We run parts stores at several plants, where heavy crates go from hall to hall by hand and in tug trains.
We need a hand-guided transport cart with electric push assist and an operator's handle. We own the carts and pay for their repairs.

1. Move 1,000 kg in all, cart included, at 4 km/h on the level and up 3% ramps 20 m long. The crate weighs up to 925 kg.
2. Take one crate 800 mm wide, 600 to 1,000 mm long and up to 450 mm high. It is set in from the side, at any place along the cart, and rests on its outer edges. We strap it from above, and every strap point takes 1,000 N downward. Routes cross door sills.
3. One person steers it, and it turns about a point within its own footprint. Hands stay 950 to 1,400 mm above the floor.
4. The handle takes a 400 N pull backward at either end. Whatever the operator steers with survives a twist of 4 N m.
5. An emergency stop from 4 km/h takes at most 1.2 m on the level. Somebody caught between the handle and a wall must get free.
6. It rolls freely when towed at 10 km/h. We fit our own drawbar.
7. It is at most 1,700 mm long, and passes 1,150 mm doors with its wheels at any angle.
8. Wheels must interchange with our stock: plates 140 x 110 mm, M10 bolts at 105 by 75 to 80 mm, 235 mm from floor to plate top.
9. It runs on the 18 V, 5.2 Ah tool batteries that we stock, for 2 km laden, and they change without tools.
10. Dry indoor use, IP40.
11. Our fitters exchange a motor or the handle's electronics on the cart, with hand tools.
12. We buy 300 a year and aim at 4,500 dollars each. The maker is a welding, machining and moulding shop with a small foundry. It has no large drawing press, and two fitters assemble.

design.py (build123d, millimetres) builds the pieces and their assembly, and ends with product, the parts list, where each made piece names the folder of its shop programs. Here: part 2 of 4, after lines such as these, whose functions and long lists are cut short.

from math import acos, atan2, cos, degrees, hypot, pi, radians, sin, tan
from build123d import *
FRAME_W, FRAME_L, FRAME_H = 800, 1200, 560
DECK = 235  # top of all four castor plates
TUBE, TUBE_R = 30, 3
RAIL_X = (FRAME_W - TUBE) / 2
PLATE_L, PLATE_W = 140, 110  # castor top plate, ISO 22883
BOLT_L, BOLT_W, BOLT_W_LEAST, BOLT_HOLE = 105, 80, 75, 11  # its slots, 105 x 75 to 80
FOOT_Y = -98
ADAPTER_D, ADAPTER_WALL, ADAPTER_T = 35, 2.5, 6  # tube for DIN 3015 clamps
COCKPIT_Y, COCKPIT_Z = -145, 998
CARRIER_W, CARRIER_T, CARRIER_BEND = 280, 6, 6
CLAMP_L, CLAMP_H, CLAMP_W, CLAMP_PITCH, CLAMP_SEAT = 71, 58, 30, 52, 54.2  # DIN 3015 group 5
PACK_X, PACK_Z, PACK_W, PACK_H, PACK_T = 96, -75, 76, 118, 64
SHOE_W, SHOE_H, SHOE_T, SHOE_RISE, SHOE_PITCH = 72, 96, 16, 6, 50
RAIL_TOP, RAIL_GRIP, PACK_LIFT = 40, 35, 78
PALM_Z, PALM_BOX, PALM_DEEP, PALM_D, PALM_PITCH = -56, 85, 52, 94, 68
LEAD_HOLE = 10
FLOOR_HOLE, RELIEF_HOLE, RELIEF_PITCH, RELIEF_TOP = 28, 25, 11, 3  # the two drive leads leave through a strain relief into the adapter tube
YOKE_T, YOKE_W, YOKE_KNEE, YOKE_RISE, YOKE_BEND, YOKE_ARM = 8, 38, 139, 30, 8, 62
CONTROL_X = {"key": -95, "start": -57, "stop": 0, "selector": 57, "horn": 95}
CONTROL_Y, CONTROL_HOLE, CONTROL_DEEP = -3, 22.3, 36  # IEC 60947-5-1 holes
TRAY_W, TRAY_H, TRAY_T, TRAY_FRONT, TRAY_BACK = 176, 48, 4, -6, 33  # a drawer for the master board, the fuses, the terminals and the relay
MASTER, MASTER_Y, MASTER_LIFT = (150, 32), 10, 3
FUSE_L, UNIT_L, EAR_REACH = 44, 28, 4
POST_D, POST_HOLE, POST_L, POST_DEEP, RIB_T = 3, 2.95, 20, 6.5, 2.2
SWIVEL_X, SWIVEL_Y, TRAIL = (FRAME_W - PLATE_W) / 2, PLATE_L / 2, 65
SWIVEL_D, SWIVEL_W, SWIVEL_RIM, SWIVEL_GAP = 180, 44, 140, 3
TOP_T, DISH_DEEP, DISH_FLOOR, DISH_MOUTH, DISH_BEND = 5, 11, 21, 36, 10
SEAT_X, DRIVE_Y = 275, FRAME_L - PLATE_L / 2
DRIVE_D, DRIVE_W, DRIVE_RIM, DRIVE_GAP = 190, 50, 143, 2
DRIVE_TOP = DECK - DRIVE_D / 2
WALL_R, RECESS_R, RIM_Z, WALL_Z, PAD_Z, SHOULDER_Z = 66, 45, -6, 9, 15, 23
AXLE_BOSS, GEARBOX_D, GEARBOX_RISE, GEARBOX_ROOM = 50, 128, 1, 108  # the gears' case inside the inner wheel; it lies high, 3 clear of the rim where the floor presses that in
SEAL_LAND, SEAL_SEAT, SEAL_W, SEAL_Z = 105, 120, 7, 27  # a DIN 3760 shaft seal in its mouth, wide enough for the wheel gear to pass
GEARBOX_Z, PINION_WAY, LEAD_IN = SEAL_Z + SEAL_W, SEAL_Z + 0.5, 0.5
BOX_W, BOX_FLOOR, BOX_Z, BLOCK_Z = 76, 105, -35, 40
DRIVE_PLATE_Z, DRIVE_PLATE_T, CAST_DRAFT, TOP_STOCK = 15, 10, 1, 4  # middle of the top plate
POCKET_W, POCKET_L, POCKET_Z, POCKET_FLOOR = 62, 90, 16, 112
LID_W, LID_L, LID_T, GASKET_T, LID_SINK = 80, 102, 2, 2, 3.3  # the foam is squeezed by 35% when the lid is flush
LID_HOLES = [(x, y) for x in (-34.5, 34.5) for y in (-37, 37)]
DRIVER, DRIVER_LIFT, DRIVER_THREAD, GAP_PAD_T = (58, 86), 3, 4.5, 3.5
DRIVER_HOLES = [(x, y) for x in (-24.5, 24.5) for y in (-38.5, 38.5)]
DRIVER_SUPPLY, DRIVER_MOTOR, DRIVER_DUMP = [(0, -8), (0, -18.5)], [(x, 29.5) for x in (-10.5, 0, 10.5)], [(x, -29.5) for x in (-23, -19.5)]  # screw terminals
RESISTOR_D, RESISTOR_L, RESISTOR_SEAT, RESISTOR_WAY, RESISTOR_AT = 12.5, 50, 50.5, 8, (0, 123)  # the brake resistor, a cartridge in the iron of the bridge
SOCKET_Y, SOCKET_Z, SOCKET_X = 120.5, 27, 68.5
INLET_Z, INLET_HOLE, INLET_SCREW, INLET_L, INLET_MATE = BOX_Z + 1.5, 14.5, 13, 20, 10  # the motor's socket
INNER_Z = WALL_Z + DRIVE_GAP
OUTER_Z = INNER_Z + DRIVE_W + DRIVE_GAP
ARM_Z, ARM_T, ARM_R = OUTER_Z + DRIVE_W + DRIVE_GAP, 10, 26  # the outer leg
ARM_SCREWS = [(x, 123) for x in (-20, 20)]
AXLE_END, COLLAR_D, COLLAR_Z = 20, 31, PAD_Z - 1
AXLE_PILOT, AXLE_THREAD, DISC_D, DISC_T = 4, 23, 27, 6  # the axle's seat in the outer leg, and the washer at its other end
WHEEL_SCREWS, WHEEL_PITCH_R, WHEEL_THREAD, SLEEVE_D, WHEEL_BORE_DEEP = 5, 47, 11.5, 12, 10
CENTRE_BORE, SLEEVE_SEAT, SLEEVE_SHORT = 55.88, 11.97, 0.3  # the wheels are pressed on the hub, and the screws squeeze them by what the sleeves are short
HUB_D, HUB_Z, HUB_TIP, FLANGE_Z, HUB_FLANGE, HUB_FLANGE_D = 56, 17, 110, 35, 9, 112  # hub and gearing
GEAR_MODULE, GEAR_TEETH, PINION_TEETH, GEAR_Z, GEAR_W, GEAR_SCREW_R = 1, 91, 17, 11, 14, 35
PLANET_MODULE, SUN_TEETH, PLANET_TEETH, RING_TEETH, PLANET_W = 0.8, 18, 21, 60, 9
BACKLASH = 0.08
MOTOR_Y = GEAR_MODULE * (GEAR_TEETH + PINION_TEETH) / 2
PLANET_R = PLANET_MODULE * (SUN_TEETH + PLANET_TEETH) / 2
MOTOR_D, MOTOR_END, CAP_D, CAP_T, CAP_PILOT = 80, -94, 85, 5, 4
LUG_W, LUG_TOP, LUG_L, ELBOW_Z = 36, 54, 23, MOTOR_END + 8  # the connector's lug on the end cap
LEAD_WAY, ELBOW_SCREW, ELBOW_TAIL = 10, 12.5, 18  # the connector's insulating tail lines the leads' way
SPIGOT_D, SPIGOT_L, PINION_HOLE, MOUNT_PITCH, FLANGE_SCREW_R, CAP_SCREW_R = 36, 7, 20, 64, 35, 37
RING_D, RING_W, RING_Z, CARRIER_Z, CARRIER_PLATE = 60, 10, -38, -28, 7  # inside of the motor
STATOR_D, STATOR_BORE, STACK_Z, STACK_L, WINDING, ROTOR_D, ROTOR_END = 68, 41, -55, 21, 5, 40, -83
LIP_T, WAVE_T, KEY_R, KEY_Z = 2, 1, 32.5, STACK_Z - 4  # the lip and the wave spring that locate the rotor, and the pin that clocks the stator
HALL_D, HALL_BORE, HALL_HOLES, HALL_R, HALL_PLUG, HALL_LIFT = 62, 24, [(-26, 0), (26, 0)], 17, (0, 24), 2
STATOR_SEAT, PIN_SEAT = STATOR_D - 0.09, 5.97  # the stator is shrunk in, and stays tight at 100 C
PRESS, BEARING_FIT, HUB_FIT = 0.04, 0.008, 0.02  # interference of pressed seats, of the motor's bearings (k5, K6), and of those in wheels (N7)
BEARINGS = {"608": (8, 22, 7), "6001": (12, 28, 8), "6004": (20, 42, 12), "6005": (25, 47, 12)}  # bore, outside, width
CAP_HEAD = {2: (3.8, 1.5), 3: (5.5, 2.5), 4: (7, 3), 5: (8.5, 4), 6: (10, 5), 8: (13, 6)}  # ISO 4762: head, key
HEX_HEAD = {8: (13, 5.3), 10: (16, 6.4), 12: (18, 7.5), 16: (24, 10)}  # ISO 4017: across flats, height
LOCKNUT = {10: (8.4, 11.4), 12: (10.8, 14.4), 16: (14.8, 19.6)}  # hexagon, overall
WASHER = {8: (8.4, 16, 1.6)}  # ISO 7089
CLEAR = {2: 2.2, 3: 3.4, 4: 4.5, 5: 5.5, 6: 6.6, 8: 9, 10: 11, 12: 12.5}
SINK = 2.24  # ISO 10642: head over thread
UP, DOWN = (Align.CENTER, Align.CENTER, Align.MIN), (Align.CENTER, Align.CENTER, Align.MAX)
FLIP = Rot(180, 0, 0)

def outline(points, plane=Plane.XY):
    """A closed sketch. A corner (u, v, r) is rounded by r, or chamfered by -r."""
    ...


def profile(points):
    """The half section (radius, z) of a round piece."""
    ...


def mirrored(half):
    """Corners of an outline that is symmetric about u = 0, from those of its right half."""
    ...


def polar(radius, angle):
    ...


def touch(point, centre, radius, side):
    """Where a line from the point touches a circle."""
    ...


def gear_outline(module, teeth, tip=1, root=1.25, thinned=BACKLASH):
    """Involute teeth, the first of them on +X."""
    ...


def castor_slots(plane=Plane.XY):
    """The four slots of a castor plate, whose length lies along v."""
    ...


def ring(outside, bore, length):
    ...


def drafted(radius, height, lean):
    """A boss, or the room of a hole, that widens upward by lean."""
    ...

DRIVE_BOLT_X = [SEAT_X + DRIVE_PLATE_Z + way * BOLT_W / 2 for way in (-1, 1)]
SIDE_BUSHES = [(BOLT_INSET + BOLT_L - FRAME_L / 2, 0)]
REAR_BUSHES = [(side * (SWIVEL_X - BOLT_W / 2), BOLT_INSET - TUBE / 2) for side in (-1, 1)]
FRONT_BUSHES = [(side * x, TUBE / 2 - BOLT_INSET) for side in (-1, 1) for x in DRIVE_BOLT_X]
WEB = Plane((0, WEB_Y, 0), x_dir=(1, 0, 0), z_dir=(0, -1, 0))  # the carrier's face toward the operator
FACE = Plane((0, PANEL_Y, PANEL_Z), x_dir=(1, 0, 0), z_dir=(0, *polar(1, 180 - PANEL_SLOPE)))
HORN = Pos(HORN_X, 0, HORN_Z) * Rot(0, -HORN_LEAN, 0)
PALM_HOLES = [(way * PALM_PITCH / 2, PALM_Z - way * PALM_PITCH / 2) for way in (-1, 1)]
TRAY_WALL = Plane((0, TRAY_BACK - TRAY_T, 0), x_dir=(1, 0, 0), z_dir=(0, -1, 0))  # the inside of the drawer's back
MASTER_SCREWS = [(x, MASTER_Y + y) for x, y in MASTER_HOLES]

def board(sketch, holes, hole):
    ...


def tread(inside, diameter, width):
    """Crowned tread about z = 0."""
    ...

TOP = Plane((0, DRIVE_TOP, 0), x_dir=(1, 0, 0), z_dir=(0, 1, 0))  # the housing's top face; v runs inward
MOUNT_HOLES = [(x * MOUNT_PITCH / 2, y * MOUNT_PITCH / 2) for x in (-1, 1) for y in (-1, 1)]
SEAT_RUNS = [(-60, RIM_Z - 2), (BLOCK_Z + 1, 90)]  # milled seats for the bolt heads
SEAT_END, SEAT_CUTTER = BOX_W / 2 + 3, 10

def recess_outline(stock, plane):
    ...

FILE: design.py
def housing_casting(stock):
    """The housing as cast; it parts at the wall's face toward the wheel. stock lies on the top face, the bridge's end, the motor's seat and the gears' case."""
    top, parting = DRIVE_TOP + TOP_STOCK, Plane.XY.offset(WALL_Z)
    wall = mirrored([(WALL_R, -WALL_R, WALL_R), (WALL_R, top)])
    box = mirrored([(BOX_W / 2, BOX_FLOOR, 5), (BOX_W / 2, top)])
    slab = mirrored([(PLATE_L / 2, DRIVE_TOP - DRIVE_PLATE_T - 3, 2), (PLATE_L / 2, top)])
    block = mirrored([(PLATE_L / 2, BOX_FLOOR, 8), (PLATE_L / 2, top)])
    with BuildPart() as plate:
        for way in (-1, 1):
            extrude(outline(slab, parting), PLATE_W / 2 + way * (DRIVE_PLATE_Z - WALL_Z), dir=(0, 0, way), taper=CAST_DRAFT)
        with BuildSketch(TOP):
            with Locations((0, -DRIVE_PLATE_Z)):
                RectangleRounded(PLATE_L + 0.4, PLATE_W, 10)
        extrude(amount=20, both=True, mode=Mode.INTERSECT)
    with BuildPart() as shoulder:  # the wall is thicker where it clears the tread
        extrude(outline(mirrored([(WALL_R, 60), (WALL_R, top)]), parting), SHOULDER_Z - WALL_Z, dir=(0, 0, 1), taper=CAST_DRAFT)
        revolve(profile([(0, WALL_Z), (DRIVE_D / 2 + 3, WALL_Z), (DRIVE_D / 2 + 4, SHOULDER_Z), (0, SHOULDER_Z)]), mode=Mode.SUBTRACT)
    with BuildPart() as gearbox:
        with BuildSketch(parting):
            with Locations((0, GEARBOX_RISE)):
                Circle(GEARBOX_D / 2 + 0.75 * stock)
        extrude(amount=GEARBOX_Z + stock - WALL_Z, taper=CAST_DRAFT if stock else 0)
        revolve(profile([(0, WALL_Z), (GEARBOX_ROOM / 2, WALL_Z, 3), (GEARBOX_ROOM / 2 + 1, BLOCK_Z), (0, BLOCK_Z)]), mode=Mode.SUBTRACT)
    with BuildPart() as p:
        for corners, end in ((wall, RIM_Z), (box, BOX_Z), (box, ARM_Z + stock), (block, BLOCK_Z)):
            extrude(outline(corners, parting), abs(end - WALL_Z), dir=(0, 0, end - WALL_Z), taper=CAST_DRAFT)
        add([plate.part, shoulder.part, gearbox.part])
        revolve(profile([(0, WALL_Z), (AXLE_BOSS / 2, WALL_Z), (AXLE_BOSS / 2 - 0.5, PAD_Z, 1.5), (0, PAD_Z)]))
        if stock:
            extrude(recess_outline(stock, Plane.XY.offset(RIM_Z)), -RIM_Z - stock, dir=(0, 0, 1), taper=3, mode=Mode.SUBTRACT)
    return p.part


def top_outline(width, length, radius, plane):
    """Pocket, lid or gasket, in the plane of the top face."""
    with BuildSketch(plane) as sketch:
        RectangleRounded(width, length, radius)
    return sketch.sketch


POCKET = Plane((0, DRIVE_TOP, POCKET_Z), x_dir=(1, 0, 0), z_dir=(0, 1, 0))
SLOTS = Plane((0, DRIVE_TOP, DRIVE_PLATE_Z), x_dir=(0, 0, 1), z_dir=(0, 1, 0))


def inlet_seat():
    """Milled for the flange of the motor's socket, through the top plate's overhang."""
    with BuildSketch(Plane.XY.offset(INLET_Z)) as sketch:
        with Locations((0, SOCKET_Y)):
            RectangleRounded(2 * INLET_SCREW + 12, 18, 6)
    return sketch.sketch


def make_drive_housing():
    with BuildPart() as p:
        add(housing_casting(0))
        split(bisect_by=TOP, keep=Keep.BOTTOM)
        extrude(recess_outline(0, Plane.XY), -RIM_Z, dir=(0, 0, -1), mode=Mode.SUBTRACT)
        Hole(AXLE_END / 2)
        with Locations((0, 0, COLLAR_Z)):
            Cylinder(COLLAR_D / 2 + 2, 5, align=UP, mode=Mode.SUBTRACT)
        with Locations((0, MOTOR_Y)):
            Cylinder(SPIGOT_D / 2, SPIGOT_L + 0.2, align=UP, mode=Mode.SUBTRACT)
            Cylinder(PINION_HOLE / 2, PINION_WAY, align=UP, mode=Mode.SUBTRACT)
            with Locations(*MOUNT_HOLES):
                Cylinder(5 / 2, PAD_Z, align=UP, mode=Mode.SUBTRACT)
        for place, diameter, depth in (((0, 0, GEARBOX_Z), SEAL_SEAT, SEAL_W), ((*RESISTOR_AT, ARM_Z), RESISTOR_D, RESISTOR_SEAT)):
            with Locations(place):
                Cylinder(diameter / 2, depth, align=DOWN, mode=Mode.SUBTRACT)
                Cone(diameter / 2, diameter / 2 + LEAD_IN, LEAD_IN, align=DOWN, mode=Mode.SUBTRACT)
        with Locations((*RESISTOR_AT, ARM_Z)):
            Hole(RESISTOR_WAY / 2, ARM_Z - POCKET_Z)
        # room for the drive board, under a flush lid
        extrude(top_outline(POCKET_W, POCKET_L, 6, POCKET), POCKET_FLOOR - DRIVE_TOP, mode=Mode.SUBTRACT)
        extrude(top_outline(LID_W + 0.6, LID_L + 0.6, 6.3, POCKET), -LID_SINK, mode=Mode.SUBTRACT)
        with Locations(POCKET):
            with Locations(*LID_HOLES):
                Hole(3 / 2, LID_SINK + 8)
            with Locations(*DRIVER_HOLES):
                Hole(3 / 2, DRIVE_TOP - POCKET_FLOOR + DRIVER_THREAD)
        extrude(castor_slots(SLOTS), -DRIVE_PLATE_T - 4, mode=Mode.SUBTRACT)
        for way in (-1, 1):  # either end takes the socket, so one casting serves left and right
            side = Plane((way * SOCKET_X, 0, 0), x_dir=(0, 1, 0), z_dir=(way, 0, 0))
            with Locations(side * Pos(SOCKET_Y, way * SOCKET_Z)):
                Cylinder(24 / 2, 5, align=UP, mode=Mode.SUBTRACT)
                Hole(16 / 2, 12)
                Hole(14.5 / 2, SOCKET_X - POCKET_W / 2 + 1)
            with BuildSketch(side.offset(SEAT_END - SOCKET_X)):
                for start, end in SEAT_RUNS:
                    with Locations((DRIVE_TOP - DRIVE_PLATE_T - SEAT_CUTTER / 2, way * (start + end) / 2)):
                        SlotOverall(end - start, SEAT_CUTTER, rotation=90)
            extrude(amount=PLATE_L / 2, mode=Mode.SUBTRACT)
        extrude(inlet_seat(), -10, mode=Mode.SUBTRACT)
        for x, diameter in ((0, INLET_HOLE), (-INLET_SCREW, 3), (INLET_SCREW, 3)):
            with Locations((x, SOCKET_Y, INLET_Z)):
                Cylinder(diameter / 2, 8, align=UP, mode=Mode.SUBTRACT)
        with Locations(*[(x, y, ARM_Z) for x, y in ARM_SCREWS]):
            Hole(8 / 2, 19)
    return p.part


def make_outer_leg():
    knee = (BOX_W / 2 - 1, BOX_FLOOR)
    u, v = touch(knee, (0, 0), ARM_R, -1)
    with BuildPart() as p:
        with BuildSketch():
            with BuildLine():
                Polyline((u, v), knee, (knee[0], DRIVE_TOP), (-knee[0], DRIVE_TOP), (-knee[0], knee[1]), (-u, v))
                ThreePointArc((-u, v), (0, -ARM_R), (u, v))
            make_face()
        extrude(amount=ARM_T)
        Cylinder(AXLE_END / 2, AXLE_PILOT, align=UP, mode=Mode.SUBTRACT)
        with Locations((0, 0, ARM_T)):
            CounterSinkHole(CLEAR[10] / 2, SINK * 10 / 2, counter_sink_angle=90)
        with Locations(*[(x, y, ARM_T) for x, y in ARM_SCREWS]):
            CounterSinkHole(CLEAR[8] / 2, SINK * 8 / 2, counter_sink_angle=90)
    return p.part


def make_lid():
    with BuildPart() as p:
        extrude(top_outline(LID_W, LID_L, 6, Plane.XY), LID_T)
        with Locations(*[(x, y, LID_T) for x, y in LID_HOLES]):
            CounterSinkHole(CLEAR[3] / 2, SINK * 3 / 2, counter_sink_angle=90)
    return p.part


def make_lid_gasket():
    with BuildPart() as p:
        extrude(top_outline(LID_W, LID_L, 6, Plane.XY), GASKET_T)
        extrude(top_outline(POCKET_W - 2, POCKET_L, 6, Plane.XY), GASKET_T, mode=Mode.SUBTRACT)
        with Locations(*LID_HOLES):
            Hole(CLEAR[3] / 2)
    return p.part


def make_thermal_pad():
    """Self-adhesive gap filler that takes the bridges' heat into the casting."""
    with BuildPart() as p:
        extrude(top_outline(DRIVER[0] - 4, DRIVER[1] - 18, 3, Plane.XY), GAP_PAD_T)
    return p.part


def make_drive_board():
    return board(top_outline(*DRIVER, 4, Plane.XY), DRIVER_HOLES + DRIVER_SUPPLY + DRIVER_MOTOR, 3.2)


def make_drive_axle():
    """Its origin is on the motor's seat."""
    end, seat, tip = AXLE_END / 2 - 0.01, BEARINGS["6005"][0] / 2 - 0.01, ARM_Z + AXLE_PILOT - 0.5
    with BuildPart() as p:
        revolve(profile([(0, 0.5), (end, 0.5, -0.6), (end, COLLAR_Z), (COLLAR_D / 2, COLLAR_Z, -0.3), (COLLAR_D / 2, HUB_Z, -0.3), (seat, HUB_Z), (seat, ARM_Z - 0.5, -0.6), (end, ARM_Z - 0.5), (end, tip, -0.6), (0, tip)]))
        with Locations((0, 0, 0.5), Pos(0, 0, tip) * Rot(180, 0, 0)):
            Cylinder(10 / 2, AXLE_THREAD, align=UP, mode=Mode.SUBTRACT)
    return p.part


def make_axle_washer():
    """Thick enough to span the axle's bore under the screw's full force."""
    with BuildPart() as p:
        revolve(profile([(CLEAR[10] / 2, 0), (DISC_D / 2, 0), (DISC_D / 2, DISC_T, -0.5), (SINK * 10 / 2, DISC_T), (CLEAR[10] / 2, DISC_T - (SINK * 10 - CLEAR[10]) / 2)]))
    return p.part


HUB_PAIR = 2 * BEARINGS["6005"][2]  # two bearings share each end of the hub; one wheel alone on a sill would overload a single one


def make_hub_spacer():
    return ring(30, 26, HUB_TIP - HUB_Z - 2 * HUB_PAIR)


def make_leg_spacer():
    return ring(30, 26, ARM_Z - HUB_TIP)


WHEEL_HOLES = [polar(WHEEL_PITCH_R, 360 * k / WHEEL_SCREWS) for k in range(WHEEL_SCREWS)]
GEAR_HOLES = [polar(GEAR_SCREW_R, 360 * k / WHEEL_SCREWS) for k in range(WHEEL_SCREWS)]
HUB_GEAR_HOLES = [(-y, x) for x, y in GEAR_HOLES]  # a tooth of the gear points up, to the pinion


def make_wheel_hub():
    """The gears' seal runs on its ground land, which the floor's load doesn't bend."""
    seat, width = BEARINGS["6005"][1] - HUB_FIT, HUB_PAIR
    pilot, land, face, back = HUB_D / 2 - 0.02, SEAL_LAND / 2, GEAR_Z + GEAR_W, FLANGE_Z + HUB_FLANGE
    with BuildPart() as p:
        revolve(profile([(seat / 2, HUB_Z, -0.5), (pilot, HUB_Z, -0.6), (pilot, face), (GEAR_SCREW_R + 6, face, -0.5), (GEAR_SCREW_R + 6, SEAL_Z), (land - LEAD_IN, SEAL_Z), (land, SEAL_Z + 2 * LEAD_IN), (land, FLANGE_Z),
                         (HUB_FLANGE_D / 2, FLANGE_Z, -0.5), (HUB_FLANGE_D / 2, back, -0.5), (pilot, back), (pilot, HUB_TIP, -1),
                         (seat / 2, HUB_TIP, -0.5), (seat / 2, HUB_TIP - width), (seat / 2 - 2.5, HUB_TIP - width), (seat / 2 - 2.5, HUB_Z + width), (seat / 2, HUB_Z + width)]))
        with Locations(*[(x, y, back) for x, y in WHEEL_HOLES]):
            Hole(8 / 2, WHEEL_THREAD)
        with Locations(*HUB_GEAR_HOLES):
            Hole(5 / 2)
    return p.part


def tip_radius(module, teeth):
    return module * (teeth + 2) / 2


def wheel_gear_blank():
    tip = tip_radius(GEAR_MODULE, GEAR_TEETH)
    with BuildPart() as p:
        revolve(profile([(HUB_D / 2, 0, -0.6), (tip, 0, -0.5), (tip, GEAR_W, -0.5), (HUB_D / 2, GEAR_W, -0.6)]))
    return p.part


def cut_teeth(blank, module, teeth, start, end):
    with BuildPart() as p:
        add(blank)
        with BuildSketch(Plane.XY.offset(start)):
            Circle(tip_radius(module, teeth) + 1)
            add(gear_outline(module, teeth, tip=1.1), mode=Mode.SUBTRACT)
        extrude(amount=end - start, mode=Mode.SUBTRACT)
    return p.part


GEAR_BORE_DEEP = 5.5


def make_wheel_gear():
    with BuildPart() as p:
        add(cut_teeth(wheel_gear_blank(), GEAR_MODULE, GEAR_TEETH, 0, GEAR_W))
        with Locations(*[Pos(*at) * Rot(180, 0, 0) for at in GEAR_HOLES]):
            CounterBoreHole(CLEAR[5] / 2, 9.5 / 2, GEAR_BORE_DEEP)
    return p.part


MOULD_DRAFT, CENTRE_LIP = 0.7, 2.5
MOULD_LEAN = tan(radians(MOULD_DRAFT))
RIM_TAPER = DRIVE_W * MOULD_LEAN
INNER_REACH, OUTER_REACH = INNER_Z + DRIVE_W - FLANGE_Z - HUB_FLANGE, DRIVE_W + DRIVE_GAP  # length of a centre's hub and bosses
RIM_WALL, OVERHANG_WALL, CENTRE_WEB = 3.7, 5, 3.5  # walls, webs and ribs of the wheel centres
INNER_RIBS, INNER_RIB_T, OUTER_RIBS = 4 * WHEEL_SCREWS, 3, 3 * WHEEL_SCREWS
CENTRE_HUB_R, CENTRE_BOSS_R = HUB_D / 2 + 3.2, SLEEVE_D / 2 + 2.8


def centre_ribs(count, thickness, z):
    with BuildSketch(Plane.XY.offset(z)) as sketch:
        with PolarLocations((HUB_D + DRIVE_RIM) / 4, count):
            Rectangle((DRIVE_RIM - HUB_D) / 2 - 4.5, thickness)
    return sketch.sketch


def centre_cores(reach, lipped=False):
    """The bore and the sleeves' holes of a wheel centre as moulded, with stock."""
    tip, run = DRIVE_W - reach, reach * MOULD_LEAN
    bore = CENTRE_BORE / 2 - 0.3 - run
    lip = [(bore, DRIVE_W - CENTRE_LIP), (17, DRIVE_W - CENTRE_LIP), (17, DRIVE_W)] if lipped else [(bore, DRIVE_W)]
    with BuildPart() as p:
        revolve(profile([(0, tip), (bore + run, tip), *lip, (0, DRIVE_W)]))
        with Locations(*[(x, y, tip) for x, y in WHEEL_HOLES]):
            add(drafted(SLEEVE_D / 2 - 0.4, reach, -MOULD_LEAN))
    return p.part


def inner_moulding():
    """Its rim overhangs the gears, so its web lies on the hub's flange, close to the tread's middle. Hub, bosses and ribs stand behind it, toward the outer wheel."""
    rim, foot, deep = DRIVE_RIM / 2, DRIVE_W - INNER_REACH, INNER_REACH - CENTRE_WEB
    mouth = rim - RIM_TAPER - RIM_WALL
    with BuildPart() as p:
        revolve(profile([(rim - OVERHANG_WALL, 0), (rim, 0), (rim - RIM_TAPER, DRIVE_W), (mouth, DRIVE_W), (mouth - deep * MOULD_LEAN, foot + CENTRE_WEB, 1.5),
                         (0, foot + CENTRE_WEB), (0, foot), (rim - OVERHANG_WALL - foot * MOULD_LEAN, foot, 2)]))
        extrude(centre_ribs(INNER_RIBS, INNER_RIB_T, DRIVE_W), -deep - 1, taper=-MOULD_DRAFT)
        with Locations(Pos(0, 0, DRIVE_W) * FLIP):
            add(drafted(CENTRE_HUB_R, deep + 1, MOULD_LEAN))
        with Locations(*[Pos(x, y, DRIVE_W) * FLIP for x, y in WHEEL_HOLES]):
            add(drafted(CENTRE_BOSS_R, deep + 1, MOULD_LEAN))
        add(centre_cores(INNER_REACH), mode=Mode.SUBTRACT)
    return p.part


def outer_moulding():
    """A ribbed cup that opens toward the motor. Its hub and bosses reach across to the inner wheel."""
    rim, floor, tip = DRIVE_RIM / 2, DRIVE_W - CENTRE_WEB, DRIVE_W - OUTER_REACH
    with BuildPart() as p:
        revolve(profile([(rim - RIM_WALL, 0), (rim, 0), (rim - RIM_TAPER, DRIVE_W), (0, DRIVE_W), (0, floor), (rim - RIM_WALL - RIM_TAPER, floor, 1.5)]))
        extrude(centre_ribs(OUTER_RIBS, RIB_T, 0), floor + 1, taper=-MOULD_DRAFT)
        with Locations((0, 0, tip)):
            add(drafted(CENTRE_HUB_R, OUTER_REACH - 1, MOULD_LEAN))
        with Locations(*[(x, y, tip) for x, y in WHEEL_HOLES]):
            add(drafted(CENTRE_BOSS_R, OUTER_REACH - 1, MOULD_LEAN))
        with Locations(*[(x, y, floor - WHEEL_BORE_DEEP) for x, y in WHEEL_HOLES]):  # recesses for the screws' heads
            add(drafted(11.7, WHEEL_BORE_DEEP + 1, MOULD_LEAN))
        with Locations(*[(x, y, DRIVE_W - WHEEL_BORE_DEEP) for x, y in WHEEL_HOLES]):
            add(drafted(8.4, WHEEL_BORE_DEEP, 2 * MOULD_LEAN), mode=Mode.SUBTRACT)
        add(centre_cores(OUTER_REACH, lipped=True), mode=Mode.SUBTRACT)
    return p.part


def make_inner_centre():
    with BuildPart() as p:
        add(inner_moulding())
        Hole(CENTRE_BORE / 2)
        with Locations(*WHEEL_HOLES):
            Hole(SLEEVE_SEAT / 2)
    return p.part


def make_outer_centre():
    with BuildPart() as p:
        add(outer_moulding())
        with Locations((0, 0, DRIVE_W - CENTRE_LIP)):
            Cylinder(CENTRE_BORE / 2, OUTER_REACH, align=DOWN, mode=Mode.SUBTRACT)
        with Locations(*WHEEL_HOLES):
            Hole(SLEEVE_SEAT / 2)
    return p.part


def make_drive_tread():
    return tread([(DRIVE_RIM / 2, -DRIVE_W / 2), (DRIVE_RIM / 2 - RIM_TAPER, DRIVE_W / 2)], DRIVE_D, DRIVE_W)


WASHER_Z = OUTER_Z + DRIVE_W - WHEEL_BORE_DEEP


def make_wheel_sleeve():
    """Limits how far the screw squeezes the plastic, bears the rest of its 17 kN at 340 MPa, and takes the torque into the wheels."""
    return ring(SLEEVE_D, CLEAR[8], WASHER_Z - FLANGE_Z - HUB_FLANGE - SLEEVE_SHORT)


# ---------------------------------------------------------------- gear motor: origins lie on the motor's seat
SHAFT_D, SHAFT_OUTSIDE, SHAFT_BEARING = BEARINGS["6001"]
SHAFT_SEAT, TAIL_SEAT = SHAFT_OUTSIDE - BEARING_FIT, BEARINGS["608"][1] + 0.02  # the tail bearing slides, so that its spring can act
PINION_BEARINGS = (CARRIER_Z + CARRIER_PLATE + 1, SPIGOT_L - SHAFT_BEARING)
NOSE_Z = RING_Z - LIP_T - SHAFT_BEARING  # the rotor's front bearing
PINION_Z, KNURL_D, NEEDLE_D = (GEAR_Z - 1, GEAR_Z + GEAR_W + 1), 10, 10
NEEDLE_SEAT = NEEDLE_D - 0.015  # N6, as a drawn cup needs
PLANET_Z = RING_Z + (RING_W - PLANET_W) / 2
PLANET_PINS = [polar(PLANET_R, 120 * k) for k in range(3)]
FLANGE_SCREWS = [polar(FLANGE_SCREW_R, 45 + 90 * k) for k in range(4)]
CAP_SCREWS = [polar(CAP_SCREW_R, 45 + 90 * k) for k in range(4)]
TAIL_Z = MOTOR_END + CAP_PILOT  # inner face of the end cap


def pinion_blank():
    tip, neck, seat, knurl = tip_radius(GEAR_MODULE, PINION_TEETH), GEAR_MODULE * (PINION_TEETH - 2.6) / 2, (SHAFT_D + BEARING_FIT) / 2, (KNURL_D + PRESS) / 2
    with BuildPart() as p:
        revolve(profile([(0, CARRIER_Z), (knurl, CARRIER_Z, -0.5), (knurl, PINION_BEARINGS[0]), (seat, PINION_BEARINGS[0], -0.4), (seat, SPIGOT_L), (neck, SPIGOT_L), (neck, PINION_Z[0]), (tip, PINION_Z[0]), (tip, PINION_Z[1], -0.6), (0, PINION_Z[1])]))
    return p.part


def make_pinion_shaft():
    """The hob crowns its teeth by 0.015, which takes up the shaft's tilt under load; they are drawn straight"""
    return cut_teeth(pinion_blank(), GEAR_MODULE, PINION_TEETH, *PINION_Z)


def make_pinion_spacer():
    return ring(16, 13, PINION_BEARINGS[1] - PINION_BEARINGS[0] - SHAFT_BEARING)


def make_planet_carrier():
    """Pressed on the knurled end of the pinion shaft."""
    with BuildPart() as p:
        revolve(profile([(KNURL_D / 2, 0), (22, 0, -0.5), (22, CARRIER_PLATE, -0.5), (8, CARRIER_PLATE), (8, CARRIER_PLATE + 1), (KNURL_D / 2, CARRIER_PLATE + 1, -0.3)]))
        with Locations(*PLANET_PINS):
            Hole(PIN_SEAT / 2)
    return p.part


def planet_blank():
    tip, bore = tip_radius(PLANET_MODULE, PLANET_TEETH), NEEDLE_SEAT / 2
    with BuildPart() as p:
        revolve(profile([(bore, 0, -0.3), (tip, 0, -0.3), (tip, PLANET_W, -0.3), (bore, PLANET_W, -0.3)]))
    return p.part


def make_planet():
    return cut_teeth(planet_blank(), PLANET_MODULE, PLANET_TEETH, 0, PLANET_W)


RING_TOOTH = dict(tip=1.25, root=0.85, thinned=-BACKLASH)  # the gaps of the ring are the teeth of this outline


def ring_gear_blank(bore):
    outside = (RING_D + PRESS) / 2
    with BuildPart() as p:
        revolve(profile([(bore / 2, 0), (outside, 0, -0.6), (outside, RING_W, -0.3), (bore / 2, RING_W)]))
    return p.part


def make_ring_gear():
    with BuildPart() as p:
        add(ring_gear_blank(RING_D / 2))
        extrude(gear_outline(PLANET_MODULE, RING_TEETH, **RING_TOOTH), RING_W, dir=(0, 0, 1), mode=Mode.SUBTRACT)
    return p.part


SUN_Z = (RING_Z - LIP_T, PLANET_Z + PLANET_W)


def rotor_shaft_blank():
    tip, (bore, _, width) = tip_radius(PLANET_MODULE, SUN_TEETH), BEARINGS["608"]
    tail, seat = (bore + BEARING_FIT) / 2, (SHAFT_D + BEARING_FIT) / 2
    with BuildPart() as p:
        revolve(profile([(0, TAIL_Z - width), (tail, TAIL_Z - width, -0.4), (tail, TAIL_Z), (seat, TAIL_Z, -0.5), (seat, SUN_Z[0]), (tip, SUN_Z[0]), (tip, SUN_Z[1], -0.5), (0, SUN_Z[1])]))
    return p.part


def make_rotor_shaft():
    return cut_teeth(rotor_shaft_blank(), PLANET_MODULE, SUN_TEETH, *SUN_Z)


def gear_flange_blank(radius):
    rear, (low, high), seat = PINION_BEARINGS[0], PINION_BEARINGS, SHAFT_SEAT / 2
    spigot, pilot = SPIGOT_D / 2 - 0.02, RING_D / 2 - 0.04
    with BuildPart() as p:
        revolve(profile([(seat, rear, -0.4), (pilot, rear, -0.5), (pilot, RIM_Z), (radius, RIM_Z), (radius, 0), (spigot, 0), (spigot, SPIGOT_L, -0.6), (seat, SPIGOT_L, -0.4), (seat, high), (seat - 2, high), (seat - 2, low + SHAFT_BEARING), (seat, low + SHAFT_BEARING)]))
    return p.part


def make_gear_flange():
    with BuildPart() as p:
        add(gear_flange_blank(MOTOR_D))
        with BuildSketch():
            RectangleRounded(MOTOR_D, MOTOR_D, (MOTOR_D - MOUNT_PITCH) / 2)
        extrude(amount=20, both=True, mode=Mode.INTERSECT)
        with Locations(*MOUNT_HOLES):
            Hole(CLEAR[5] / 2)
        with Locations(*FLANGE_SCREWS):
            CounterSinkHole(CLEAR[4] / 2, SINK * 4 / 2, counter_sink_angle=90)
    return p.part


RING_SCREW_Z = RING_Z + RING_W / 2


def make_motor_housing():
    """The rotor's bearing goes in from the tail, against a lip toward the gears."""
    lip, seat = RING_Z - LIP_T, SHAFT_SEAT / 2
    with BuildPart() as p:
        revolve(profile([(STATOR_D / 2, MOTOR_END, -0.4), (MOTOR_D / 2, MOTOR_END, -0.3), (MOTOR_D / 2, RIM_Z, -0.3), (RING_D / 2, RIM_Z, -0.5), (RING_D / 2, RING_Z), (seat - 2, RING_Z), (seat - 2, lip), (seat, lip),
                         (seat, NOSE_Z, -0.4), (STATOR_D / 2 - 1, NOSE_Z), (STATOR_D / 2 - 1, STACK_Z), (STATOR_SEAT / 2, STACK_Z),
                         (STATOR_SEAT / 2, STACK_Z - STACK_L), (STATOR_D / 2, STACK_Z - STACK_L - 1)]))
        with Locations(*[(x, y, RIM_Z) for x, y in FLANGE_SCREWS]):
            Hole(4 / 2, 12)
        with Locations(*[(x, y, MOTOR_END) for x, y in CAP_SCREWS]):
            Cylinder(3 / 2, 9, align=UP, mode=Mode.SUBTRACT)
        with BuildSketch(Plane.XZ):  # a notch for the leads, open toward the cap; the stator's pin; the ring gear's set screw
            with Locations((0, ELBOW_Z + LEAD_WAY / 2)):
                Rectangle(LEAD_WAY, LUG_L, align=(Align.CENTER, Align.MAX))
            with Locations((0, KEY_Z)):
                Circle(POST_HOLE / 2)
            with Locations((0, RING_SCREW_Z)):
                Circle(4 / 2)
        extrude(amount=-MOTOR_D, mode=Mode.SUBTRACT)
    return p.part


CAP_Z, CAP_BOSS = MOTOR_END - CAP_T, 28


def lug_outline(plane):
    with BuildSketch(plane) as sketch:
        add(outline(mirrored([(LUG_W / 2, 0), (LUG_W / 2, LUG_TOP, 3)])))
        Circle(MOTOR_D / 2 + 0.3, mode=Mode.SUBTRACT)
    return sketch.sketch


def cap_outline(diameter, plane):
    """A disc that blends into the lug."""
    with BuildSketch(plane) as sketch:
        Circle(diameter / 2)
        add(outline(mirrored([(LUG_W / 2, 0), (LUG_W / 2, LUG_TOP, 3)])))
        fillet(vertices().filter_by(lambda v: abs(abs(v.X) - LUG_W / 2) < 0.01 and v.Y < diameter / 2), 7.5)
    return sketch.sketch


def make_end_cap():
    """The leads are threaded through the lug first, and lie down in the housing's notch as the cap closes. Liquid gasket fills the joint and the gap under the lug"""
    seat, width = TAIL_SEAT, BEARINGS["608"][2]
    with BuildPart() as p:
        extrude(cap_outline(CAP_D, Plane.XY.offset(CAP_Z)), CAP_T, dir=(0, 0, 1))
        extrude(lug_outline(Plane.XY.offset(CAP_Z)), LUG_L, dir=(0, 0, 1))
        with Locations((0, 0, CAP_Z)):
            Cylinder(CAP_BOSS / 2, 1, align=DOWN)
            Cylinder(STATOR_D / 2 - 0.03, CAP_T + CAP_PILOT, align=UP)
        with Locations((0, 0, TAIL_Z)):
            Hole(seat / 2, width + WAVE_T)
            with Locations(*HALL_HOLES):
                Hole(3 / 2, 5.5)
        with Locations(*[Pos(x, y, CAP_Z) * Rot(180, 0, 0) for x, y in CAP_SCREWS]):
            CounterSinkHole(CLEAR[3] / 2, SINK * 3 / 2, CAP_T, counter_sink_angle=90)
        with Locations(Pos(0, LUG_TOP, ELBOW_Z) * Rot(-90, 0, 0)):
            Hole(LEAD_WAY / 2, LUG_TOP - MOTOR_D / 2 + 1)
            with GridLocations(2 * ELBOW_SCREW, 1, 2, 1):
                Hole(3 / 2, 7)
    return p.part


def make_hall_board():
    with BuildSketch() as disc:
        Circle(HALL_D / 2)
        Circle(HALL_BORE / 2, mode=Mode.SUBTRACT)
    return board(disc.sketch, HALL_HOLES, 3.2)


# ================================================================ bought units
def make_stator():
    start, end, outside, bore = STACK_Z - STACK_L, STACK_Z, STATOR_D / 2, STATOR_BORE / 2
    with BuildPart() as p:
        revolve(profile([(bore, start), (bore + 2, start), (bore + 2, start - WINDING, 2), (outside - 2, start - WINDING, 2), (outside - 2, start), (outside, start),
                         (outside, end), (outside - 2, end), (outside - 2, end + WINDING, 2), (bore + 2, end + WINDING, 2), (bore + 2, end), (bore, end)]))
        with Locations((0, KEY_R - 0.2, start)):  # its keyway marks phase U, and sets it to the Hall board
            Box(POST_D + 0.06, 3, STACK_L, align=(Align.CENTER, Align.MIN, Align.MIN), mode=Mode.SUBTRACT)
    return p.part


def make_rotor():
    nose, bore = NOSE_Z, (SHAFT_D + BEARING_FIT - PRESS) / 2
    with BuildPart() as p:
        revolve(profile([(bore, ROTOR_END), (ROTOR_D / 2, ROTOR_END, -0.5), (ROTOR_D / 2, STACK_Z, -0.5), (8, STACK_Z), (8, nose), (bore, nose, -0.4)]))
    return p.part


def connector_flange(pitch, width):
    with BuildPart() as p:
        with BuildSketch():
            RectangleRounded(2 * pitch + 8, width, 4)
        extrude(amount=3)
        with GridLocations(2 * pitch, 1, 2, 1):
            Hole(CLEAR[3] / 2)
    return p.part


def make_elbow():
    """Angled motor plug; it stands on z = 0 and points along -Y. It slides onto the housing's socket as the motor goes into its seat."""
    height, mouth = SOCKET_Y - MOTOR_Y - LUG_TOP, INLET_Z - INLET_L + INLET_MATE - ELBOW_Z
    with BuildPart() as p:
        add(connector_flange(ELBOW_SCREW, 16))
        Cylinder(LEAD_WAY / 2 - 0.1, ELBOW_TAIL, align=DOWN)
        revolve(profile([(0, 0), (8, 0), (8, height + 8, 5), (0, height + 8)]))
        with Locations(Pos(0, 0, height) * Rot(90, 0, 0)):
            add(revolve(profile([(0, 0), (7, 0), (7, 14), (8.5, 14, -0.5), (8.5, 21, -0.5), (7.5, 21), (7.5, 25), (9, 25, -0.5), (9, mouth), (7.6, mouth, -0.8), (7.6, mouth - INLET_MATE - 1), (0, mouth - INLET_MATE - 1)]), mode=Mode.PRIVATE))
    return p.part


def make_motor_socket():
    with BuildPart() as p:
        add(connector_flange(INLET_SCREW, 16))
        revolve(profile([(0, -5), (INLET_HOLE / 2 - 0.25, -5, -0.5), (INLET_HOLE / 2 - 0.25, 0), (7.5, 0), (7.5, INLET_L, -0.8), (6, INLET_L), (6, INLET_L - 8), (0, INLET_L - 8)]))
    return p.part

def make_brake_resistor():
    """Its leads leave at z = 0. It is set in thermal paste, and the outer leg keeps it in."""
    radius = RESISTOR_D / 2 - 0.02
    with BuildPart() as p:
        revolve(profile([(0, 0), (radius, 0, -0.3), (radius, RESISTOR_L, -0.3), (0, RESISTOR_L)]))
    return p.part


def make_gear_seal():
    """Its open side, at z = 0, faces the grease. The lip is drawn 0.3 into its land; the garter spring isn't drawn"""
    land, seat = SEAL_LAND / 2, SEAL_SEAT / 2 + 0.1
    with BuildPart() as p:
        revolve(profile([(seat - 1.6, 0), (seat, 0, -0.5), (seat, SEAL_W, -0.3), (land, SEAL_W), (land + 0.9, SEAL_W - 1.6), (land - 0.3, 2.5), (land + 0.6, 1.5), (land + 2.6, 1.5), (land + 2.6, SEAL_W - 1.6), (seat - 1.6, SEAL_W - 1.6)]))
    return p.part


def make_socket():
    with BuildPart() as p:
        revolve(profile([(0, -8), (8, -8, -0.5), (8, 0), (9, 0), (9, 16, -0.5), (6.5, 16), (6.5, 8), (0, 8)]))
        with BuildSketch():
            RegularPolygon(19 / 2, 6, major_radius=False)
        extrude(amount=4)
    return p.part


PLUG_L = 52


def make_plug():
    with BuildPart() as p:
        revolve(profile([(9, 7), (11, 7, -0.5), (11, 22, -1), (9, 22), (9, 38), (6, PLUG_L), (0, PLUG_L), (0, 16), (9, 16)]))
    return p.part


def make_blanking_plug():
    with BuildPart() as p:
        Cylinder(8, 8, align=DOWN)
        with BuildSketch():
            RegularPolygon(19 / 2, 6, major_radius=False)
        extrude(amount=4)
    return p.part


CABLE_D, CLIP_REACH = 9, 7
COUPLER_D, COUPLER_L, COUPLER_LOCK, COUPLER_REACH = 14, 40, 8, 9  # slim enough to pass the adapter's grommet beside the other lead


def clip(bore, reach):
    """It sticks on z = 0, and the cable runs along X."""
    with BuildPart() as p:
        with BuildSketch(Plane.YZ):
            Rectangle(20, 2, align=(Align.CENTER, Align.MIN))
            with Locations((0, reach)):
                Circle(bore / 2 + 1.5)
                Circle(bore / 2, mode=Mode.SUBTRACT)
                Rectangle(0.75 * bore, bore, align=(Align.CENTER, Align.MIN), mode=Mode.SUBTRACT)
        extrude(amount=8, both=True)
    return p.part


def make_cable_clip():
    return clip(CABLE_D + 0.4, CLIP_REACH)


def make_coupler_clip():
    return clip(COUPLER_D, COUPLER_REACH)


def make_lead_plug():
    """On the cockpit's lead; it meets the extension's socket at z = 0."""
    with BuildPart() as p:
        revolve(profile([(0, -COUPLER_L), (5.5, -COUPLER_L), (COUPLER_D / 2, 12 - COUPLER_L), (COUPLER_D / 2, 0, -0.3), (6, 0), (6, -COUPLER_LOCK), (0, -COUPLER_LOCK)]))
    return p.part


def make_lead_socket():
    with BuildPart() as p:
        revolve(profile([(0, 1 - COUPLER_LOCK), (6, 1 - COUPLER_LOCK, -0.5), (6, 0), (COUPLER_D / 2, 0, -0.3), (COUPLER_D / 2, COUPLER_L - 12), (5.5, COUPLER_L), (0, COUPLER_L)]))
    return p.part


def make_strain_relief():
    """Its halves close on both leads as it goes into a plate that lies under z = 0."""
    with BuildPart() as p:
        revolve(profile([(0, -14), (RELIEF_HOLE / 2, -14, -1), (RELIEF_HOLE / 2, 0), (RELIEF_HOLE / 2 + 2, 0), (RELIEF_HOLE / 2 + 2, RELIEF_TOP, 1), (0, RELIEF_TOP)]))
        with GridLocations(RELIEF_PITCH, 1, 2, 1):
            Hole(CABLE_D / 2)
    return p.part


def make_drawer_knob():
    with BuildPart() as p:
        revolve(profile([(0, -6), (2, -6, -0.4), (2, 0), (5, 0), (5, 10, 3), (10.5, 12, 1.5), (10.5, 18, 3), (0, 18)]))
    return p.part


def make_bushing():
    """Its membrane closes on the leads that pierce it"""
    with BuildPart() as p:
        revolve(profile([(0, 1.2), (0, 0.8), (3.5, 0.8), (3.5, -CARRIER_T), (LEAD_HOLE / 2, -CARRIER_T), (LEAD_HOLE / 2, 0), (6.2, 0), (6.2, 1.2, 0.5)]))
    return p.part


def edge_grommet(hole, wall):
    """Lines a hole in a plate that lies under z = 0."""
    with BuildPart() as p:
        revolve(profile([(hole / 2 - 2, 2, 1), (hole / 2 - 2, -wall), (hole / 2, -wall), (hole / 2, 0), (hole / 2 + 3, 0), (hole / 2 + 3, 2, 1)]))
    return p.part


def make_clamp_half():
    """Its back lies on z = 0, and the tube runs along Y."""
    with BuildPart() as p:
        Box(CLAMP_L, CLAMP_W, CLAMP_H / 2 - 0.5, align=UP)
        with Locations(Pos(0, 0, CLAMP_H / 2) * Rot(90, 0, 0)):
            Hole(ADAPTER_D / 2)
        with Locations(*[Pos(side * CLAMP_PITCH / 2, 0, 0) * Rot(180, 0, 0) for side in (-1, 1)]):
            CounterBoreHole(CLEAR[6] / 2, 11 / 2, CLAMP_H - CLAMP_SEAT)
    return p.part


def pack_rail(play, plane):
    """The T of the shoe's rail, seen from above."""
    return outline(mirrored([(20 + play, SHOE_T - 1), (20 + play, SHOE_T + 4 - play), (26 + play, SHOE_T + 4 - play), (26 + play, SHOE_T + 8 + play)]), plane)


SHOE_SCREWS = [Pos(side * SHOE_W / 2, SHOE_RISE + way * 20, SHOE_T / 2) * Rot(0, side * 90, 0) for side in (-1, 1) for way in (-1, 1)]


def shell_screw():
    """The head of one of the screws that hold the shells of a shoe, or of the palm switch, together."""
    with BuildPart() as p:
        revolve(profile([(0, -1.5), (2.9, -1.5), (2.9, 0.5, 1), (0, 0.5)]))
        with Locations((0, 0, 0.5), Pos(0, 0, 0.5) * Rot(0, 0, 90)):
            Box(3.2, 0.8, 1.2, align=DOWN, mode=Mode.SUBTRACT)
    return p.part


def make_shoe():
    """It lies on z = 0, with +Y up."""
    with BuildPart() as p:
        with BuildSketch():
            with Locations((0, SHOE_RISE)):
                RectangleRounded(SHOE_W, SHOE_H, 5)
        extrude(amount=SHOE_T)
        extrude(pack_rail(0, Plane.XZ.offset(-RAIL_TOP)), RAIL_GRIP, dir=(0, -1, 0))
        with Locations(*[(0, SHOE_RISE + way * SHOE_PITCH / 2) for way in (-1, 1)]):
            Cylinder(5 / 2, 10, align=UP, mode=Mode.SUBTRACT)
        with Locations(*SHOE_SCREWS):
            Hole(3, 1.5)
    return p.part


def make_pack():
    face = SHOE_T + 0.2 + PACK_T
    with BuildPart() as p:
        with Locations((0, 0, face)):
            Box(PACK_W, PACK_H, PACK_T, align=DOWN)
        fillet(p.edges().filter_by(Axis.Z) + p.edges().group_by(Axis.Z)[-1], 9)
        with BuildSketch(Plane.XY.offset(face)):  # fluted face
            with GridLocations(9, 1, 6, 1):
                SlotOverall(PACK_H - 36, 3, rotation=90)
        extrude(amount=-1.2, mode=Mode.SUBTRACT)
        with Locations(*[(side * (PACK_W / 2 - 6), -4, face - 6.5) for side in (-1, 1)]):  # bumpers
            Box(13, 76, 14)
        fillet(p.edges().filter_by(Axis.Y).group_by(Axis.Z)[-1].filter_by(lambda e: abs(e.center().X) > PACK_W / 2), 7)
        with Locations(*[(0, way * (PACK_H / 2 - 13), face) for way in (-1, 1)]):  # cross grooves that end the flutes
            Box(PACK_W - 24, 3, 1.2, align=DOWN, mode=Mode.SUBTRACT)
        with Locations(*[(side * (PACK_W / 2 - 3), way * (PACK_H / 2 - 3), face - 22) for side in (-1, 1) for way in (-1, 1)]):  # pockets of the case's screws
            Box(9, 9, 9, mode=Mode.SUBTRACT)
        with BuildSketch(Plane.XY.offset(SHOE_T + 30)):  # seam between the case's shells
            Rectangle(2 * PACK_W, 2 * PACK_H)
            RectangleRounded(PACK_W - 1.2, PACK_H - 1.2, 8.4, mode=Mode.SUBTRACT)
        extrude(amount=0.8, mode=Mode.SUBTRACT)
        with Locations((0, PACK_H / 2, SHOE_T + 16)):  # latch button
            Box(30, 4, 18)
        extrude(pack_rail(0.2, Plane.XZ.offset(-RAIL_TOP)), PACK_H, dir=(0, -1, 0), mode=Mode.SUBTRACT)
        with Locations((0, RAIL_TOP - RAIL_GRIP, SHOE_T)):
            Box(52.4, PACK_H, 8.2, align=(Align.CENTER, Align.MAX, Align.MIN), mode=Mode.SUBTRACT)
    return p.part


PALM_TRAVEL, PUSH_TRAVEL, PALM_LID, PALM_SINK = 5, 3, 20, 3


def make_palm_box():
    with BuildPart() as p:
        with BuildSketch():
            RectangleRounded(PALM_BOX, PALM_BOX, 8)
        extrude(amount=PALM_DEEP)
        fillet(p.edges().group_by(Axis.Z)[-1], 2)
        with BuildSketch(Plane.XY.offset(PALM_DEEP - PALM_LID)):  # seam of its lid
            Rectangle(2 * PALM_BOX, 2 * PALM_BOX)
            RectangleRounded(PALM_BOX - 1.2, PALM_BOX - 1.2, 7.4, mode=Mode.SUBTRACT)
        extrude(amount=0.8, mode=Mode.SUBTRACT)
        Cylinder(26, PALM_DEEP + 10, align=UP)
        with Locations((0, 0, PALM_DEEP + 10)):
            Hole(10, 25)
        with Locations((0, 0, PALM_DEEP)):
            with GridLocations(PALM_PITCH, PALM_PITCH, 2, 2):
                Hole(4, PALM_SINK)
        with Locations(*[(x, z - PALM_Z) for x, z in PALM_HOLES]):
            Cylinder(5 / 2, 10, align=UP, mode=Mode.SUBTRACT)
    return p.part


def make_palm_mushroom():
    rim, stem = PALM_D / 2, PALM_DEEP - 15 + PALM_TRAVEL
    with BuildPart() as p:
        revolve(profile([(0, stem), (9.9, stem), (9.9, 80), (rim - 14, 80), (rim - 3, 72), (rim - 3, 66), (rim, 66), (rim, 76, 6), (30, 88, 4), (25, 98, 12), (0, 101)]))
    return p.part


def switch_body(head):
    """A 22 mm control with its contact block; the panel's face is z = 0."""
    with BuildPart() as p:
        revolve(profile([(0, -CONTROL_DEEP), (10, -CONTROL_DEEP, 1), (10, -14), (11, -14), (11, 0), *head, (5, head[-1][1]), (5, -12), (0, -12)]))
    return p.part


def make_bezel():
    return switch_body([(15, 0), (15, 9, -1.5), (11.5, 9), (11.5, 2)])


def make_stop_collar():
    return switch_body([(21, 0), (21, 5, 1), (14, 13, 2)])


def make_button():
    with BuildPart() as p:
        revolve(profile([(0, PUSH_TRAVEL - 12), (4.9, PUSH_TRAVEL - 12), (4.9, 5.5), (11.3, 5.5), (11.3, 10.5, 1), (0, 10.5)]))
    return p.part


def make_stop_knob():
    with BuildPart() as p:
        revolve(profile([(0, PUSH_TRAVEL - 12), (4.9, PUSH_TRAVEL - 12), (4.9, 16.5), (11, 16.5), (15, 21), (15, 31, 3), (0, 32)]))
    return p.part


def turning_knob(height):
    with BuildPart() as p:
        revolve(profile([(0, -12), (4.9, -12), (4.9, 2.2), (11.3, 2.2), (11.3, height, 2), (0, height)]))
    return p.part


def make_selector_knob():
    with BuildPart() as p:
        add(turning_knob(11))
        with BuildSketch(Plane.XY.offset(10)):
            SlotOverall(22, 7, rotation=90)
        extrude(amount=13, taper=4)
    return p.part


def make_key_barrel():
    with BuildPart() as p:
        add(turning_knob(20))
        with Locations((0, 0, 20)):
            Box(2, 7, 14, align=DOWN, mode=Mode.SUBTRACT)
    return p.part


def make_key():
    with BuildPart() as p:
        with BuildSketch(Plane.YZ):
            with Locations((0, 16)):
                Rectangle(7, 20)
            with Locations((0, 32)):
                Circle(10)
            with Locations((0, 37)):
                Circle(2, mode=Mode.SUBTRACT)
        extrude(amount=1, both=True)
    return p.part


def make_lamp():
    with BuildPart() as p:
        revolve(profile([(0, 0), (1.9, 0), (1.9, 1), (1.5, 1), (1.5, 5.16, 1.49), (0, 5.16)]))
        Box(3, 0.5, 4, align=DOWN)
    return p.part


def eared_unit(length, width, height):
    with BuildPart() as p:
        with BuildSketch():
            RectangleRounded(length, width, 2)
        extrude(amount=height)
        with BuildSketch():
            RectangleRounded(length + 2 * EAR_REACH + 10, 8, 2)
        extrude(amount=3)
        with GridLocations(length + 2 * EAR_REACH, 1, 2, 1):
            Hole(CLEAR[3] / 2)
    return p.part


UNIT_W, RELAY_H, FUSE_H, JUNCTION_H = 26, 24, 18, 22


def make_relay():
    return eared_unit(UNIT_L, UNIT_W, RELAY_H)


def make_fuse_holder():
    return eared_unit(FUSE_L, UNIT_W, FUSE_H)


def make_junction_block():
    return eared_unit(UNIT_L, UNIT_W, JUNCTION_H)


# ================================================================ standard parts
def hexagon(flats, plane=Plane.XY):
    with BuildSketch(plane) as sketch:
        RegularPolygon(flats / 2, 6, major_radius=False)
    return sketch.sketch


def socket_screw(d, length, head, key):
    """head: its profile, from the shank to its top's rim."""
    top = head[-1][1]
    with BuildPart() as p:
        revolve(profile([(0, -length), (d / 2, -length, -d / 10), *head, (0, top)]))
        extrude(hexagon(key, Plane.XY.offset(top)), -0.4 * d, mode=Mode.SUBTRACT)
    return p.part


def cap_screw(d, length):
    return socket_screw(d, length, [(d / 2, 0), (CAP_HEAD[d][0] / 2, 0), (CAP_HEAD[d][0] / 2, d, -d / 10)], CAP_HEAD[d][1])


def sunk_screw(d, length):
    return socket_screw(d, length, [(d / 2, (1 - SINK) * d / 2), (SINK * d / 2, 0)], {3: 2, 4: 2.5, 8: 5, 10: 6}[d])


def button_screw(d, length):
    return socket_screw(d, length, [(d / 2, 0), (0.95 * d, 0), (0.95 * d, 0.1 * d), (0.75 * d, 0.38 * d), (0.4 * d, 0.55 * d)], {4: 2.5, 5: 3}[d])


def set_screw(d, length):
    return socket_screw(d, length, [(d / 2, 0)], d / 2)


def tapping_screw(d, length):
    with BuildPart() as p:
        revolve(profile([(0, -length), (0.4, -length), (d / 2, 0.8 * d - length), (d / 2, 0), (0.95 * d, 0), (0.95 * d, 0.5 * d), (0.62 * d, 0.83 * d), (0, 0.83 * d)]))
        with Locations((0, 0, 0.83 * d), Pos(0, 0, 0.83 * d) * Rot(0, 0, 90)):
            Box(d, 0.8, 0.5 * d, align=DOWN, mode=Mode.SUBTRACT)
    return p.part


def hex_body(flats, height):
    corner = flats / 2 / cos(pi / 6)
    with BuildPart() as p:
        extrude(hexagon(flats), height)
        revolve(profile([(0, 0), (corner + 0.1, 0, flats / 2 - corner), (corner + 0.1, height, flats / 2 - corner), (0, height)]), mode=Mode.INTERSECT)
    return p.part


def hex_bolt(d, length):
    with BuildPart() as p:
        add(hex_body(*HEX_HEAD[d]))
        revolve(profile([(0, -length), (d / 2, -length, -0.6), (d / 2, 0), (0, 0)]))
    return p.part


def locknut(d):
    flats, (height, overall) = HEX_HEAD[d][0], LOCKNUT[d]
    with BuildPart() as p:
        add(hex_body(flats, height))
        revolve(profile([(0, height), (0.47 * flats, height), (0.4 * flats, overall), (0, overall)]))
        Hole(d / 2)
    return p.part


def washer(d):
    return ring(WASHER[d][1], WASHER[d][0], WASHER[d][2])


def dowel(d, length):
    with BuildPart() as p:
        revolve(profile([(0, 0), (d / 2, 0, -d / 10), (d / 2, length, -d / 10), (0, length)]))
    return p.part


def ball(d):
    with BuildPart() as p:
        Sphere(d / 2)
    return p.part


def bearing_rings(name):
    bore, outside, width = BEARINGS[name]
    middle = bore + 0.32 * (outside - bore)
    with BuildPart() as inner:
        revolve(profile([(bore / 2, 0, -0.3), (middle / 2, 0), (middle / 2, width), (bore / 2, width, -0.3)]))
    with BuildPart() as outer:
        revolve(profile([(middle / 2 + 0.25, 0), (outside / 2, 0, -0.3), (outside / 2, width, -0.3), (middle / 2 + 0.25, width)]))
    return inner.part, outer.part


# ================================================================ places
SIDES = (-1, 1)  # left, right
COCKPIT = Pos(0, COCKPIT_Y, COCKPIT_Z)
SWIVELS = [Pos(side * SWIVEL_X, SWIVEL_Y, 0) for side in SIDES]
AXLES = [swivel * Pos(0, -TRAIL, SWIVEL_D / 2) * Rot(0, 90, 0) for swivel in SWIVELS]
WHEELS = [axle * Pos(0, 0, side * (SWIVEL_W + SWIVEL_GAP) / 2) * Rot(0, 0, -90) for axle in AXLES for side in SIDES]
DRIVES = [Location(Plane((side * SEAT_X, DRIVE_Y, DRIVE_D / 2), x_dir=(0, side, 0), z_dir=(side, 0, 0))) for side in SIDES]
MOTORS = [drive * Pos(0, MOTOR_Y, 0) for drive in DRIVES]
PLANETS = [motor * Rot(0, 0, 120 * k) * Pos(PLANET_R, 0, PLANET_Z) for motor in MOTORS for k in range(3)]
POCKETS = [drive * Location(POCKET) for drive in DRIVES]
DRIVERS = [pocket * Pos(0, 0, POCKET_FLOOR - DRIVE_TOP + DRIVER_LIFT) for pocket in POCKETS]
SOCKETS = [drive * Pos(-side * SOCKET_X, SOCKET_Y, SOCKET_Z) * Rot(0, -side * 90, 0) for side, drive in zip(SIDES, DRIVES)]
BLANKS = [drive * Pos(side * SOCKET_X, SOCKET_Y, SOCKET_Z) * Rot(0, side * 90, 0) for side, drive in zip(SIDES, DRIVES)]
HANDS = [COCKPIT * Rot(0, 0, 90 - 90 * side) for side in SIDES]
HORNS = [hand * HORN for hand in HANDS]
PANEL, FRONT = COCKPIT * Location(FACE), COCKPIT * Location(WEB)
CONTROLS = {name: PANEL * Pos(x, CONTROL_Y, 0) for name, x in CONTROL_X.items()}
PACKS = [FRONT * Pos(side * PACK_X, PACK_Z, 0) for side in SIDES]
PALM = FRONT * Pos(0, PALM_Z, 0)
TRAY = COCKPIT * Pos(0, 0, YOKE_T)
UNITS = TRAY * Location(TRAY_WALL)
ELBOWS = [motor * Pos(0, LUG_TOP, ELBOW_Z) * Rot(-90, 0, 0) for motor in MOTORS]
INLETS = [drive * Pos(0, SOCKET_Y, INLET_Z) * FLIP for drive in DRIVES]
RESISTORS = [drive * Pos(*RESISTOR_AT, ARM_Z - RESISTOR_SEAT) for drive in DRIVES]
MASTER_Z = YOKE_T + TRAY_T + MASTER_LIFT
RUN_X, RUN_Y, RUN_Z = FRAME_W / 2 - TUBE - CLIP_REACH, TUBE + COUPLER_REACH, DECK + 16  # the drive cables, inside the lower rails
COUPLER_X = 230
COUPLERS = [Pos(side * COUPLER_X, RUN_Y, RUN_Z) * Rot(0, side * 90, 0) for side in SIDES]
CLIPS = [Pos(side * (FRAME_W / 2 - TUBE), y, RUN_Z) * Rot(0, -side * 90, 0) * Rot(0, 0, 90) for side in SIDES for y in (250, 450, 650)]
SWIVEL_BOLTS = [swivel * Pos(x * BOLT_W / 2, y * BOLT_L / 2, DECK - TOP_T) * FLIP for swivel in SWIVELS for y in SIDES for x in SIDES]
DRIVE_BOLTS = [Pos(side * x, DRIVE_Y + y * BOLT_L / 2, DECK - DRIVE_PLATE_T) * FLIP for side in SIDES for y in SIDES for x in DRIVE_BOLT_X]
FOOT_BOLTS = [Pos(x * BOLT_L / 2, FOOT_Y + y * BOLT_W / 2, 0) for x in SIDES for y in SIDES]
LOW, HIGH = DECK + TUBE / 2, DECK + FRAME_H - TUBE / 2
SIDE_RAILS = [Pos(side * RAIL_X, FRAME_L / 2, LOW) * Rot(0, 0, 90) for side in SIDES]
REAR_RAIL, FRONT_RAIL = Pos(0, TUBE / 2, LOW), Pos(0, FRAME_L - TUBE / 2, LOW)
BUSHES = [place * Pos(*at, -TUBE / 2) for place, holes in ((SIDE_RAILS[0], SIDE_BUSHES), (SIDE_RAILS[1], SIDE_BUSHES), (REAR_RAIL, REAR_BUSHES), (FRONT_RAIL, FRONT_BUSHES)) for at in holes]
INSIDE = FRAME_W / 2 - TUBE


def point(place, x=0, y=0, z=0):
    return [round(v, 3) for v in (place * Pos(x, y, z)).position]


def way(place, x=0, y=0, z=1):
    return [round(v, 5) for v in (place * Pos(x, y, z)).position - place.position]


def cable(d, finish, corners, radius=None):
    """A cable on the frame along these corners, bent to the radius, or to a corner's own fourth number."""
    at = [Vector(corner[:3]) for corner in corners]
    legs = [(b - a).normalized() for a, b in zip(at, at[1:])]
    through = [(at[0], legs[0])]
    for corner, middle, before, after in zip(corners[1:], at[1:], legs, legs[1:]):
        reach = (corner[3] if len(corner) > 3 else radius or 3.2 * d) * tan(radians(before.get_angle(after) / 2))
        through += [(middle - before * reach, before), (middle + after * reach, after)]
    through.append((at[-1], legs[-1]))
    return {"d": d, "finish": finish, "through": [["frame", [round(v, 2) for v in p], [round(v, 4) for v in t]] for p, t in through]}


def wires(d, colours, corners, across=(1, 0, 0), radius=None):
    """A lead of single wires that lie side by side."""
    shifts = [Vector(across) * (k - (len(colours) - 1) / 2) * (d + 0.1) for k in range(len(colours))]
    return [cable(d, f"{colour} plastic", [tuple(Vector(corner) + shift) for corner in corners], radius) for colour, shift in zip(colours, shifts)]


if __name__ == "__main__":
    wheel_inner, wheel_outer = bearing_rings("6004")
    hub_inner, hub_outer = bearing_rings("6005")
    shaft_inner, shaft_outer = bearing_rings("6001")
    tail_inner, tail_outer = bearing_rings("608")
    wheel_bearings = [wheel * Pos(0, 0, z) for wheel in WHEELS for z in (-SWIVEL_W / 2, SWIVEL_W / 2 - BEARINGS["6004"][2])]
    hub_bearings = [drive * Pos(0, 0, z) for drive in DRIVES for z in (HUB_Z, HUB_Z + HUB_PAIR / 2, HUB_TIP - HUB_PAIR, HUB_TIP - HUB_PAIR / 2)]
    shaft_bearings = [motor * Pos(0, 0, z) for motor in MOTORS for z in (NOSE_Z, *PINION_BEARINGS)]
    tail_bearings = [motor * Pos(0, 0, TAIL_Z - BEARINGS["608"][2]) for motor in MOTORS]
    hall_screws = [motor * Pos(*at, TAIL_Z) for motor in MOTORS for at in HALL_HOLES]
    driver_screws = [driver * Pos(*at, -DRIVER_LIFT) for driver in DRIVERS for at in DRIVER_HOLES]
    master_screws = [TRAY * Pos(*at, TRAY_T) for at in MASTER_SCREWS]
    wheel_screws = [drive * Pos(*at, WASHER_Z) for drive in DRIVES for at in WHEEL_HOLES]
    behind = FRONT * Pos(0, 0, -CARRIER_T)
    teeth_up = Rot(0, 0, 90)

    def each(places, piece):
        return [place * piece for place in places]

    def on(places, *moves):
        return [place * move for place in places for move in moves]
